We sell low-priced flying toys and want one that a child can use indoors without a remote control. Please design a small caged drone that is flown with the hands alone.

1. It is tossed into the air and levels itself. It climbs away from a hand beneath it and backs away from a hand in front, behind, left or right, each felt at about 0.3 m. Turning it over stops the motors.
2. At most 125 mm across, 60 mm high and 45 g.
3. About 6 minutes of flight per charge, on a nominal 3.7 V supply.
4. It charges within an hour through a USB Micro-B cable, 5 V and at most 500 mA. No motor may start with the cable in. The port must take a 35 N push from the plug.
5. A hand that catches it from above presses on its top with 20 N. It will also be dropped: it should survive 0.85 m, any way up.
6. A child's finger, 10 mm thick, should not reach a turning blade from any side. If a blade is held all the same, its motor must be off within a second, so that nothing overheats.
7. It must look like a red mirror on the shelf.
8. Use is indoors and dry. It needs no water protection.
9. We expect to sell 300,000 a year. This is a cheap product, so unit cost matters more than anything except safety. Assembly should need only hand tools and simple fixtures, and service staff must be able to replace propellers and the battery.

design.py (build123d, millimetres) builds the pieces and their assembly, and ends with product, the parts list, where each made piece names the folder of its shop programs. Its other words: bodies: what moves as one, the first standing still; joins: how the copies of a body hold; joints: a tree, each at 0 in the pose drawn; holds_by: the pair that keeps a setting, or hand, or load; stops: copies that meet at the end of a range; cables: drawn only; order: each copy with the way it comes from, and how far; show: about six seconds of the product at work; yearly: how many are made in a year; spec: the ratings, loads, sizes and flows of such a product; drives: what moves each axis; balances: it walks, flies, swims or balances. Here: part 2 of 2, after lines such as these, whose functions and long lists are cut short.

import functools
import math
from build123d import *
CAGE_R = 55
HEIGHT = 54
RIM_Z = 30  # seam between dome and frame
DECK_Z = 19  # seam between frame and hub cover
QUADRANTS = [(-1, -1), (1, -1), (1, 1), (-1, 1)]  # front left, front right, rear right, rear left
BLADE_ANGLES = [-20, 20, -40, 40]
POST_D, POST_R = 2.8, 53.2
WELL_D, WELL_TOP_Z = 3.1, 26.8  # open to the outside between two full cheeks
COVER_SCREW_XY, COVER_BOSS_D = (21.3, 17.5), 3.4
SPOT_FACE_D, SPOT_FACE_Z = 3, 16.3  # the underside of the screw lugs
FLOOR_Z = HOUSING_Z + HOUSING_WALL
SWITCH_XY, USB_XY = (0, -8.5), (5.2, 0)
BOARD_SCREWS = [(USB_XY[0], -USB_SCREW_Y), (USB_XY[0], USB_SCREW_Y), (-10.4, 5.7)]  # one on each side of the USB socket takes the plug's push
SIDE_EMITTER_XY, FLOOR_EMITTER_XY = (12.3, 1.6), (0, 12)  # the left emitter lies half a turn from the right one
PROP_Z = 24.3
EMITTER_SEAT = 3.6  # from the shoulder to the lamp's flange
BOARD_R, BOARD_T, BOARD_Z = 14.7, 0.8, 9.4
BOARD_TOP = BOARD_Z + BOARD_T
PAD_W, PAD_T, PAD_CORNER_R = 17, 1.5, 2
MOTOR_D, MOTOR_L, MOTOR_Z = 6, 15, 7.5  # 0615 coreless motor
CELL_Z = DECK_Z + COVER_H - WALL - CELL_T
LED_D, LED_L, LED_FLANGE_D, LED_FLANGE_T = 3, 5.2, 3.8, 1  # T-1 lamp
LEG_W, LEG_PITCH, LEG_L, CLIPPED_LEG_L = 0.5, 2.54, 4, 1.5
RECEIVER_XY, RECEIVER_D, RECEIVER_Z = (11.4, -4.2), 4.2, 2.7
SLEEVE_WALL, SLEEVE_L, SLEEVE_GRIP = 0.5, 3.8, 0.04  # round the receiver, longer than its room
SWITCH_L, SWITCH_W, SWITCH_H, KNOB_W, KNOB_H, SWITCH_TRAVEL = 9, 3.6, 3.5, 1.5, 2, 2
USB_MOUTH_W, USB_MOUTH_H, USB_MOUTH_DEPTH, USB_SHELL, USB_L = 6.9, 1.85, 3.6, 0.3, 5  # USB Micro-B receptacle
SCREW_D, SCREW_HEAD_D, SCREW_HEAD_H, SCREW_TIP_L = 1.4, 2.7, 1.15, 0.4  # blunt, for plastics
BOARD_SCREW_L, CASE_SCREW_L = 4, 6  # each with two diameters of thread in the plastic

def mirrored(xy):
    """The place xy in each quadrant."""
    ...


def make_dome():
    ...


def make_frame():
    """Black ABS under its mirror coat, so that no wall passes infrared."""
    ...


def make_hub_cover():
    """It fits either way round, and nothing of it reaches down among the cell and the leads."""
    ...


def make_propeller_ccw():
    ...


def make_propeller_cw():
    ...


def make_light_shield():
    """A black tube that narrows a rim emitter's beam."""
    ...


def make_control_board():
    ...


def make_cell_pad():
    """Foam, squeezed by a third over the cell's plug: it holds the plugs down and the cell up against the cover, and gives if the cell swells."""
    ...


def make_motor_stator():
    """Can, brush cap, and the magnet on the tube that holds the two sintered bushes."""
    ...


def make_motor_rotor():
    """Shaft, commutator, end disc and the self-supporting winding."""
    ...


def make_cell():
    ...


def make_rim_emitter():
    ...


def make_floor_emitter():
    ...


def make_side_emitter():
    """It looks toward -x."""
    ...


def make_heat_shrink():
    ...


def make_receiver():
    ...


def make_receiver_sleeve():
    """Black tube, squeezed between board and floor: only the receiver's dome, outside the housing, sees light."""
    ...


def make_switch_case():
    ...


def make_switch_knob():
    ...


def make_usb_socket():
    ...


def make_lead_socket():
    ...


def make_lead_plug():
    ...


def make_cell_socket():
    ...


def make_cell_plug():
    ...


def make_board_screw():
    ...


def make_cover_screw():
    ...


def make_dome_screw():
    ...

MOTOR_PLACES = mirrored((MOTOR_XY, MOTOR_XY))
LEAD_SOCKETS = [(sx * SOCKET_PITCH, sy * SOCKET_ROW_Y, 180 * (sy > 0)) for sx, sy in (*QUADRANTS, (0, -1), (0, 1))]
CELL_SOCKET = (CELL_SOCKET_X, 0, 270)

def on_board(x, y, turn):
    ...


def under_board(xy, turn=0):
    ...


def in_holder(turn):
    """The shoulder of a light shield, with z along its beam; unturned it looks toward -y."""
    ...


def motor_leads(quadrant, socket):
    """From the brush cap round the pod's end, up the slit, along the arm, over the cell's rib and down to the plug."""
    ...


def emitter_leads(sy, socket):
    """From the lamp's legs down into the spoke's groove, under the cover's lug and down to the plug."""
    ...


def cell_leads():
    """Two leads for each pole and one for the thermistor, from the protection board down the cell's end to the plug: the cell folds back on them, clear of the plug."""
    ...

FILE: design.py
if __name__ == "__main__":
    stator, rotor, ccw, cw = make_motor_stator(), make_motor_rotor(), make_propeller_ccw(), make_propeller_cw()
    shield, emitter, shrink = make_light_shield(), make_rim_emitter(), make_heat_shrink()
    socket, plug, board_screw, cover_screw = make_lead_socket(), make_lead_plug(), make_board_screw(), make_cover_screw()
    dome_screw, side_emitter = make_dome_screw(), make_side_emitter()
    rotor_places = [Pos(x, y, PROP_Z) * Rot(Z=angle) for (x, y), angle in zip(MOTOR_PLACES, BLADE_ANGLES)]
    flange = -EMITTER_SEAT - LED_FLANGE_T
    assembly = Compound(children=[
        Location() * make_frame(),  # Frame-1
        Pos(Z=RIM_Z) * make_dome(),  # Dome-1
        Pos(Z=DECK_Z) * make_hub_cover(),  # Hub cover-1
        *[Pos(x, y, MOTOR_Z) * stator for x, y in MOTOR_PLACES],  # Motor stator
        *[Pos(x, y, MOTOR_Z) * rotor for x, y in MOTOR_PLACES],  # Motor rotor
        *[place * ccw for place in rotor_places[0::2]],  # Propeller CCW
        *[place * cw for place in rotor_places[1::2]],  # Propeller CW
        *[in_holder(turn) * shield for turn in (0, 180)],  # Light shield
        *[in_holder(turn) * Pos(Z=flange) * emitter for turn in (0, 180)],  # Rim emitter
        *[in_holder(turn) * Pos(side * LEG_PITCH / 2, 0, flange - LEG_L) * shrink for turn in (0, 180) for side in (-1, 1)],  # Heat shrink
        Pos(Z=BOARD_Z) * make_control_board(),  # Control board-1
        under_board(FLOOR_EMITTER_XY) * make_floor_emitter(),  # Floor emitter-1
        *[Rot(Z=turn) * under_board(SIDE_EMITTER_XY) * side_emitter for turn in (180, 0)],  # Side emitter
        under_board(RECEIVER_XY) * make_receiver(),  # Receiver-1
        Pos(*RECEIVER_XY, (FLOOR_Z + BOARD_Z - SLEEVE_L) / 2) * make_receiver_sleeve(),  # Receiver sleeve-1
        under_board(SWITCH_XY) * make_switch_case(),  # Switch case-1
        Pos(X=-SWITCH_TRAVEL / 2) * under_board(SWITCH_XY) * make_switch_knob(),  # Switch knob-1
        under_board(USB_XY) * make_usb_socket(),  # USB socket-1
        *[on_board(*at) * socket for at in LEAD_SOCKETS],  # Lead socket
        *[on_board(*at) * plug for at in LEAD_SOCKETS],  # Lead plug
        on_board(*CELL_SOCKET) * make_cell_socket(),  # Cell socket-1
        on_board(*CELL_SOCKET) * make_cell_plug(),  # Cell plug-1
        Pos(Z=CELL_Z - PAD_T) * make_cell_pad(),  # Cell pad-1
        Pos(Z=CELL_Z) * make_cell(),  # Cell-1
        *[Pos(x, y, BOARD_TOP) * board_screw for x, y in BOARD_SCREWS],  # Board screw
        *[Pos(x, y, SPOT_FACE_Z) * Rot(X=180) * cover_screw for x, y in mirrored(COVER_SCREW_XY)],  # Cover screw
        *[place * Pos(Z=WELL_TOP_Z) * Rot(X=180) * dome_screw for place in PolarLocations(POST_R, 4, 45)],  # Dome screw
    ])

RED = "#d8121a chrome"  # evaporated aluminium under a clear red lacquer, not plated
MOTOR = "coreless DC motor 0615, 3.7 V 5 W, 22000 rpm/V, 0.93 ohm, 0.8 mm shaft, with leads"  # sold in two hands, two of each
SWITCH = "slide switch JS202011JCQN, 6 V 0.3 A"
ROTORS = ["front left rotor", "front right rotor", "rear right rotor", "rear left rotor"]
PROPELLERS = ["Propeller CCW-1", "Propeller CW-1", "Propeller CCW-2", "Propeller CW-2"]
HANDS = [sx * sy for sx, sy in QUADRANTS]
SOLDERED = ["Floor emitter-1", "Side emitter-1", "Side emitter-2", "Receiver-1", "Switch case-1", "USB socket-1", "Cell socket-1", *[f"Lead socket-{k}" for k in range(1, 7)]]
UP, DOWN = [0, 0, 1], [0, 0, -1]


def turns(*counts):
    return {name: 360 * count * hand for name, count, hand in zip(ROTORS, counts, HANDS)}


product = {
    "name": "Hand-sensing caged mini drone",
    "yearly": 300000,
    "balances": True,
    "pieces": {
        "Frame": {"folder": "frame", "material": "ABS", "finish": RED},
        "Dome": {"folder": "dome", "material": "PC/ABS", "finish": RED},
        "Hub cover": {"folder": "hub_cover", "material": "ABS", "finish": RED},
        "Propeller CCW": {"folder": "propeller_ccw", "material": "PP", "finish": "black plastic"},
        "Propeller CW": {"folder": "propeller_cw", "material": "PP", "finish": "black plastic"},
        "Light shield": {"folder": "light_shield", "material": "ABS", "finish": "black plastic"},
        "Control board": {"folder": "control_board", "material": "FR4", "finish": "green plastic"},
        "Cell pad": {"folder": "cell_pad", "material": "foam", "finish": "black foam"},
        "Motor stator": {"bought": MOTOR, "material": "steel", "finish": "nickel", "grams": 1.4},
        "Motor rotor": {"bought": MOTOR, "material": "copper", "finish": "copper", "grams": 0.3},
        "Cell": {"bought": "lithium polymer cell 101722, 3.7 V 300 mAh 25C, charge 2C, with 7 A protection circuit, 10k thermistor and five leads", "finish": "aluminium", "grams": 7.5},
        "Rim emitter": {"bought": "infrared LED T-1, 940 nm, 1.3 V 50 mA 0.07 W", "finish": "clear", "grams": 0.1},
        "Floor emitter": {"bought": "infrared LED 1206 with dome lens, 940 nm, 20 deg beam, 1.3 V 50 mA 0.07 W", "finish": "clear", "grams": 0.01},
        "Side emitter": {"bought": "infrared LED, side-looking with dome lens, 3 x 2.85 x 2, 940 nm, 20 deg beam, 1.3 V 50 mA 0.07 W", "finish": "clear", "grams": 0.02},
        "Heat shrink": {"bought": "heat-shrink tube 1.2 x 3.5", "finish": "black rubber", "grams": 0.005},
        "Receiver": {"bought": "infrared receiver 38 kHz 3 V, round head", "finish": "black plastic", "grams": 0.2},
        "Receiver sleeve": {"bought": f"black silicone tube 4 x 5, {SLEEVE_L} long", "material": "silicone", "finish": "black rubber", "grams": 0.03},
        "Switch case": {"bought": SWITCH, "finish": "nickel", "grams": 0.2},
        "Switch knob": {"bought": SWITCH, "finish": "black plastic", "grams": 0.03},
        "USB socket": {"bought": "USB Micro-B socket, upright, Molex 105133, 5 V 1.8 A", "finish": "nickel", "grams": 0.2},
        "Lead socket": {"bought": "JST ACH socket BM02B, 2 A", "finish": "white plastic", "grams": 0.02},
        "Lead plug": {"bought": "JST ACH plug ACHR-02V, 2 A", "finish": "white plastic", "grams": 0.02},
        "Cell socket": {"bought": "Hirose DF65 socket DF65-5P-1.7V, 4 A a pin", "finish": "black plastic", "grams": 0.08},
        "Cell plug": {"bought": "Hirose DF65 plug DF65-5S-1.7C, 4 A a pin", "finish": "black plastic", "grams": 0.08},
        "Board screw": {"bought": f"TAPPING {SCREW_D}x{BOARD_SCREW_L}"},
        "Cover screw": {"bought": f"TAPPING {SCREW_D}x{CASE_SCREW_L}"},
        "Dome screw": {"bought": f"TAPPING {SCREW_D}x{CASE_SCREW_L}"},
    },
    "bodies": {"airframe": ["Frame-1"], "knob": ["Switch knob-1"], **{name: [f"Motor rotor-{k + 1}", PROPELLERS[k]] for k, name in enumerate(ROTORS)}},
    "joins": [
        *[[f"Motor stator-{k}", "Frame-1", "press"] for k in range(1, 5)],
        *[[PROPELLERS[k], f"Motor rotor-{k + 1}", "press"] for k in range(4)],
        *[[f"Light shield-{k}", "Frame-1", "glue"] for k in (1, 2)],
        *[[f"Rim emitter-{k}", f"Light shield-{k}", "glue"] for k in (1, 2)],
        # shrunk on over the soldered ends of the leads
        *[[f"Heat shrink-{k}", f"Rim emitter-{(k + 1) // 2}", "press"] for k in range(1, 5)],
        *[[copy, "Control board-1", "solder"] for copy in SOLDERED],
        ["Receiver sleeve-1", "Receiver-1", "press"],
        *[[f"Lead plug-{k}", f"Lead socket-{k}", "press"] for k in range(1, 7)],
        ["Cell plug-1", "Cell socket-1", "press"],
        ["Cell pad-1", "Cell-1", "glue"],  # the foam's own adhesive face
    ],
    "joints": [
        *[{"name": name, "type": "hinge", "on": "airframe", "moves": name, "at": [x, y, MOTOR_Z + MOTOR_L], "axis": UP} for name, (x, y) in zip(ROTORS, MOTOR_PLACES)],
        {"name": "power switch", "type": "slide", "on": "airframe", "moves": "knob", "at": [*SWITCH_XY, BOARD_Z - SWITCH_H], "axis": [1, 0, 0], "range": [0, SWITCH_TRAVEL],
         "holds_by": ["Switch knob-1", "Switch case-1"]},
    ],
    "stops": [{"joint": "power switch", "at": at, "between": ["Switch knob-1", "Switch case-1"]} for at in (0, SWITCH_TRAVEL)],
    # Direct drive. A rotor lifts 10.9 gf in free air at 35,300 rpm, 0.39 mN m and 0.97 A; the cage takes 15 %, so the four hover 37 g there.
    # Behind 0.12 ohm of cell, protection, plug and shunt they lift 58 gf on a full cell, 49 gf at 3.7 V and 45 gf at 3.5 V; 42,500 rpm needs a cell at 4 V.
    "drives": [{"joint": name, "by": [f"Motor stator-{k + 1}", f"Motor rotor-{k + 1}"], "rated": 0.0004, "peak": 0.00056, "speed": 42500 * 6} for k, name in enumerate(ROTORS)],
    # Rails: VBAT, 3.7 V from the cell (socket BT1), 2.95 A in the hover and 5.9 A at most, on two 4 A pins and two AWG 24 leads a pole; the cell cuts out at 7 A.
    #        VBUS, 5 V 0.45 A from the USB socket (J5) to the charger; +3V0, 40 mA from the regulator behind the power switch.
    # Charge: 1.5C, about 40 minutes. The charger (U4, 0.55 W) reads the cell's thermistor on the fifth lead and works only from 0 to 45 C.
    #        It lights D12 until the cell is full, with the switch on or off, and holds the controller in reset while a cable is in.
    # Motors: VBAT, an electronic fuse (F1 to F4, enabled from +3V0, opens after 0.2 s above 2 A and latches) and a low-side MOSFET each (Q1 to Q4), 2 A sockets J1 to J4, two AWG 30 leads,
    #        0.97 A in the hover, 1.5 A on a full cell. No brakes or encoders.
    # Emitters: VBAT and a MOSFET each (Q5 to Q9), 43 mA; the two on the rim by sockets D10, D11 and two AWG 30 leads. The other three, receiver and inertial chip are on the board.
    # Stop: the switch takes the controller's supply away and pull-downs hold the MOSFETs off. The lower cage is open to a finger;
    #       a blade that is held at full throttle draws 2.4 to 4 A at first: the controller sees it at the shunt (R21) and stops the motors within a second; its fuse is the back-up.
    #       A watchdog resets a controller that hangs, and the motors then stay off. The firmware is left out
    "cables": [
        *[wire for quadrant, at in zip(QUADRANTS, LEAD_SOCKETS) for wire in motor_leads(quadrant, at)],
        *emitter_leads(-1, LEAD_SOCKETS[4]),
        *emitter_leads(1, LEAD_SOCKETS[5]),
        *cell_leads(),
    ],
    "order": [
        {"put": ["Frame-1"]},
        {"group": "electronics", "steps": [
            {"put": ["Control board-1"]},
            {"put": ["Cell socket-1", *[f"Lead socket-{k}" for k in range(1, 7)]], "from": UP, "travel": 10},
            {"put": ["Switch case-1", "Switch knob-1"], "from": DOWN, "travel": 10},
            {"put": ["Floor emitter-1", "Side emitter-1", "Side emitter-2", "Receiver-1", "USB socket-1"], "from": DOWN, "travel": 10},
            {"put": ["Receiver sleeve-1"], "from": DOWN, "travel": 10}]},
        {"put": ["@electronics"], "from": UP, "travel": 35},
        {"put": [f"Board screw-{k}" for k in range(1, 4)], "from": UP, "travel": 30},
        *[{"put": [f"Motor stator-{k}", f"Motor rotor-{k}"], "from": UP, "travel": 30} for k in range(1, 5)],
        *[step for k, sy in ((1, -1), (2, 1)) for step in (
            {"group": f"sensor {k}", "steps": [
                {"put": [f"Rim emitter-{k}"]},
                {"put": [f"Heat shrink-{2 * k - 1}", f"Heat shrink-{2 * k}"], "from": [0, -sy, 0], "travel": 10},
                {"put": [f"Light shield-{k}"], "from": [0, sy, 0], "travel": 10}]},
            {"put": [f"@sensor {k}"], "path": [[0, -4 * sy, 0], [0, 0, 20]]})],
        {"put": [*[f"Lead plug-{k}" for k in range(1, 7)], "Cell plug-1"], "from": UP, "travel": 25},  # each hangs on its leads, with the cell tipped up
        {"group": "padded cell", "steps": [{"put": ["Cell-1"]}, {"put": ["Cell pad-1"], "from": DOWN, "travel": 10}]},
        {"put": ["@padded cell"], "from": UP, "travel": 25},
        {"put": ["Hub cover-1"], "from": UP, "travel": 20},
        {"put": [f"Cover screw-{k}" for k in range(1, 5)], "from": DOWN, "travel": 25},
        {"put": PROPELLERS, "from": UP, "travel": 15},
        {"put": ["Dome-1"], "from": UP, "travel": 15},
        {"put": [f"Dome screw-{k}" for k in range(1, 5)], "from": DOWN, "travel": 30},
    ],
    "show": [
        {"move": {"power switch": SWITCH_TRAVEL}, "seconds": 0.5},
        {"light": True, "seconds": 0.3},
        {"move": turns(3, 3, 3, 3), "seconds": 1.5, "steady": True},
        {"move": turns(7, 7, 5, 5), "seconds": 1.3, "steady": True},
        {"move": turns(11, 9, 9, 7), "seconds": 1.3, "steady": True},
        {"move": turns(13, 11, 11, 9), "seconds": 1.2},
    ],
    "spec": {"size": [2 * CAGE_R, 2 * CAGE_R, HEIGHT], "grams": 37, "volts": 3.7, "watts": 10.9, "run_hours": 0.1,
             # a hand that catches it from above, and the push of a USB Micro-B plug
             "loads": [{"on": "Dome-1", "newtons": 20, "way": DOWN, "at": [0, 0, HEIGHT]}, {"on": "USB socket-1", "newtons": 35, "way": UP, "at": [*USB_XY, BOARD_Z - USB_L]}]},
}
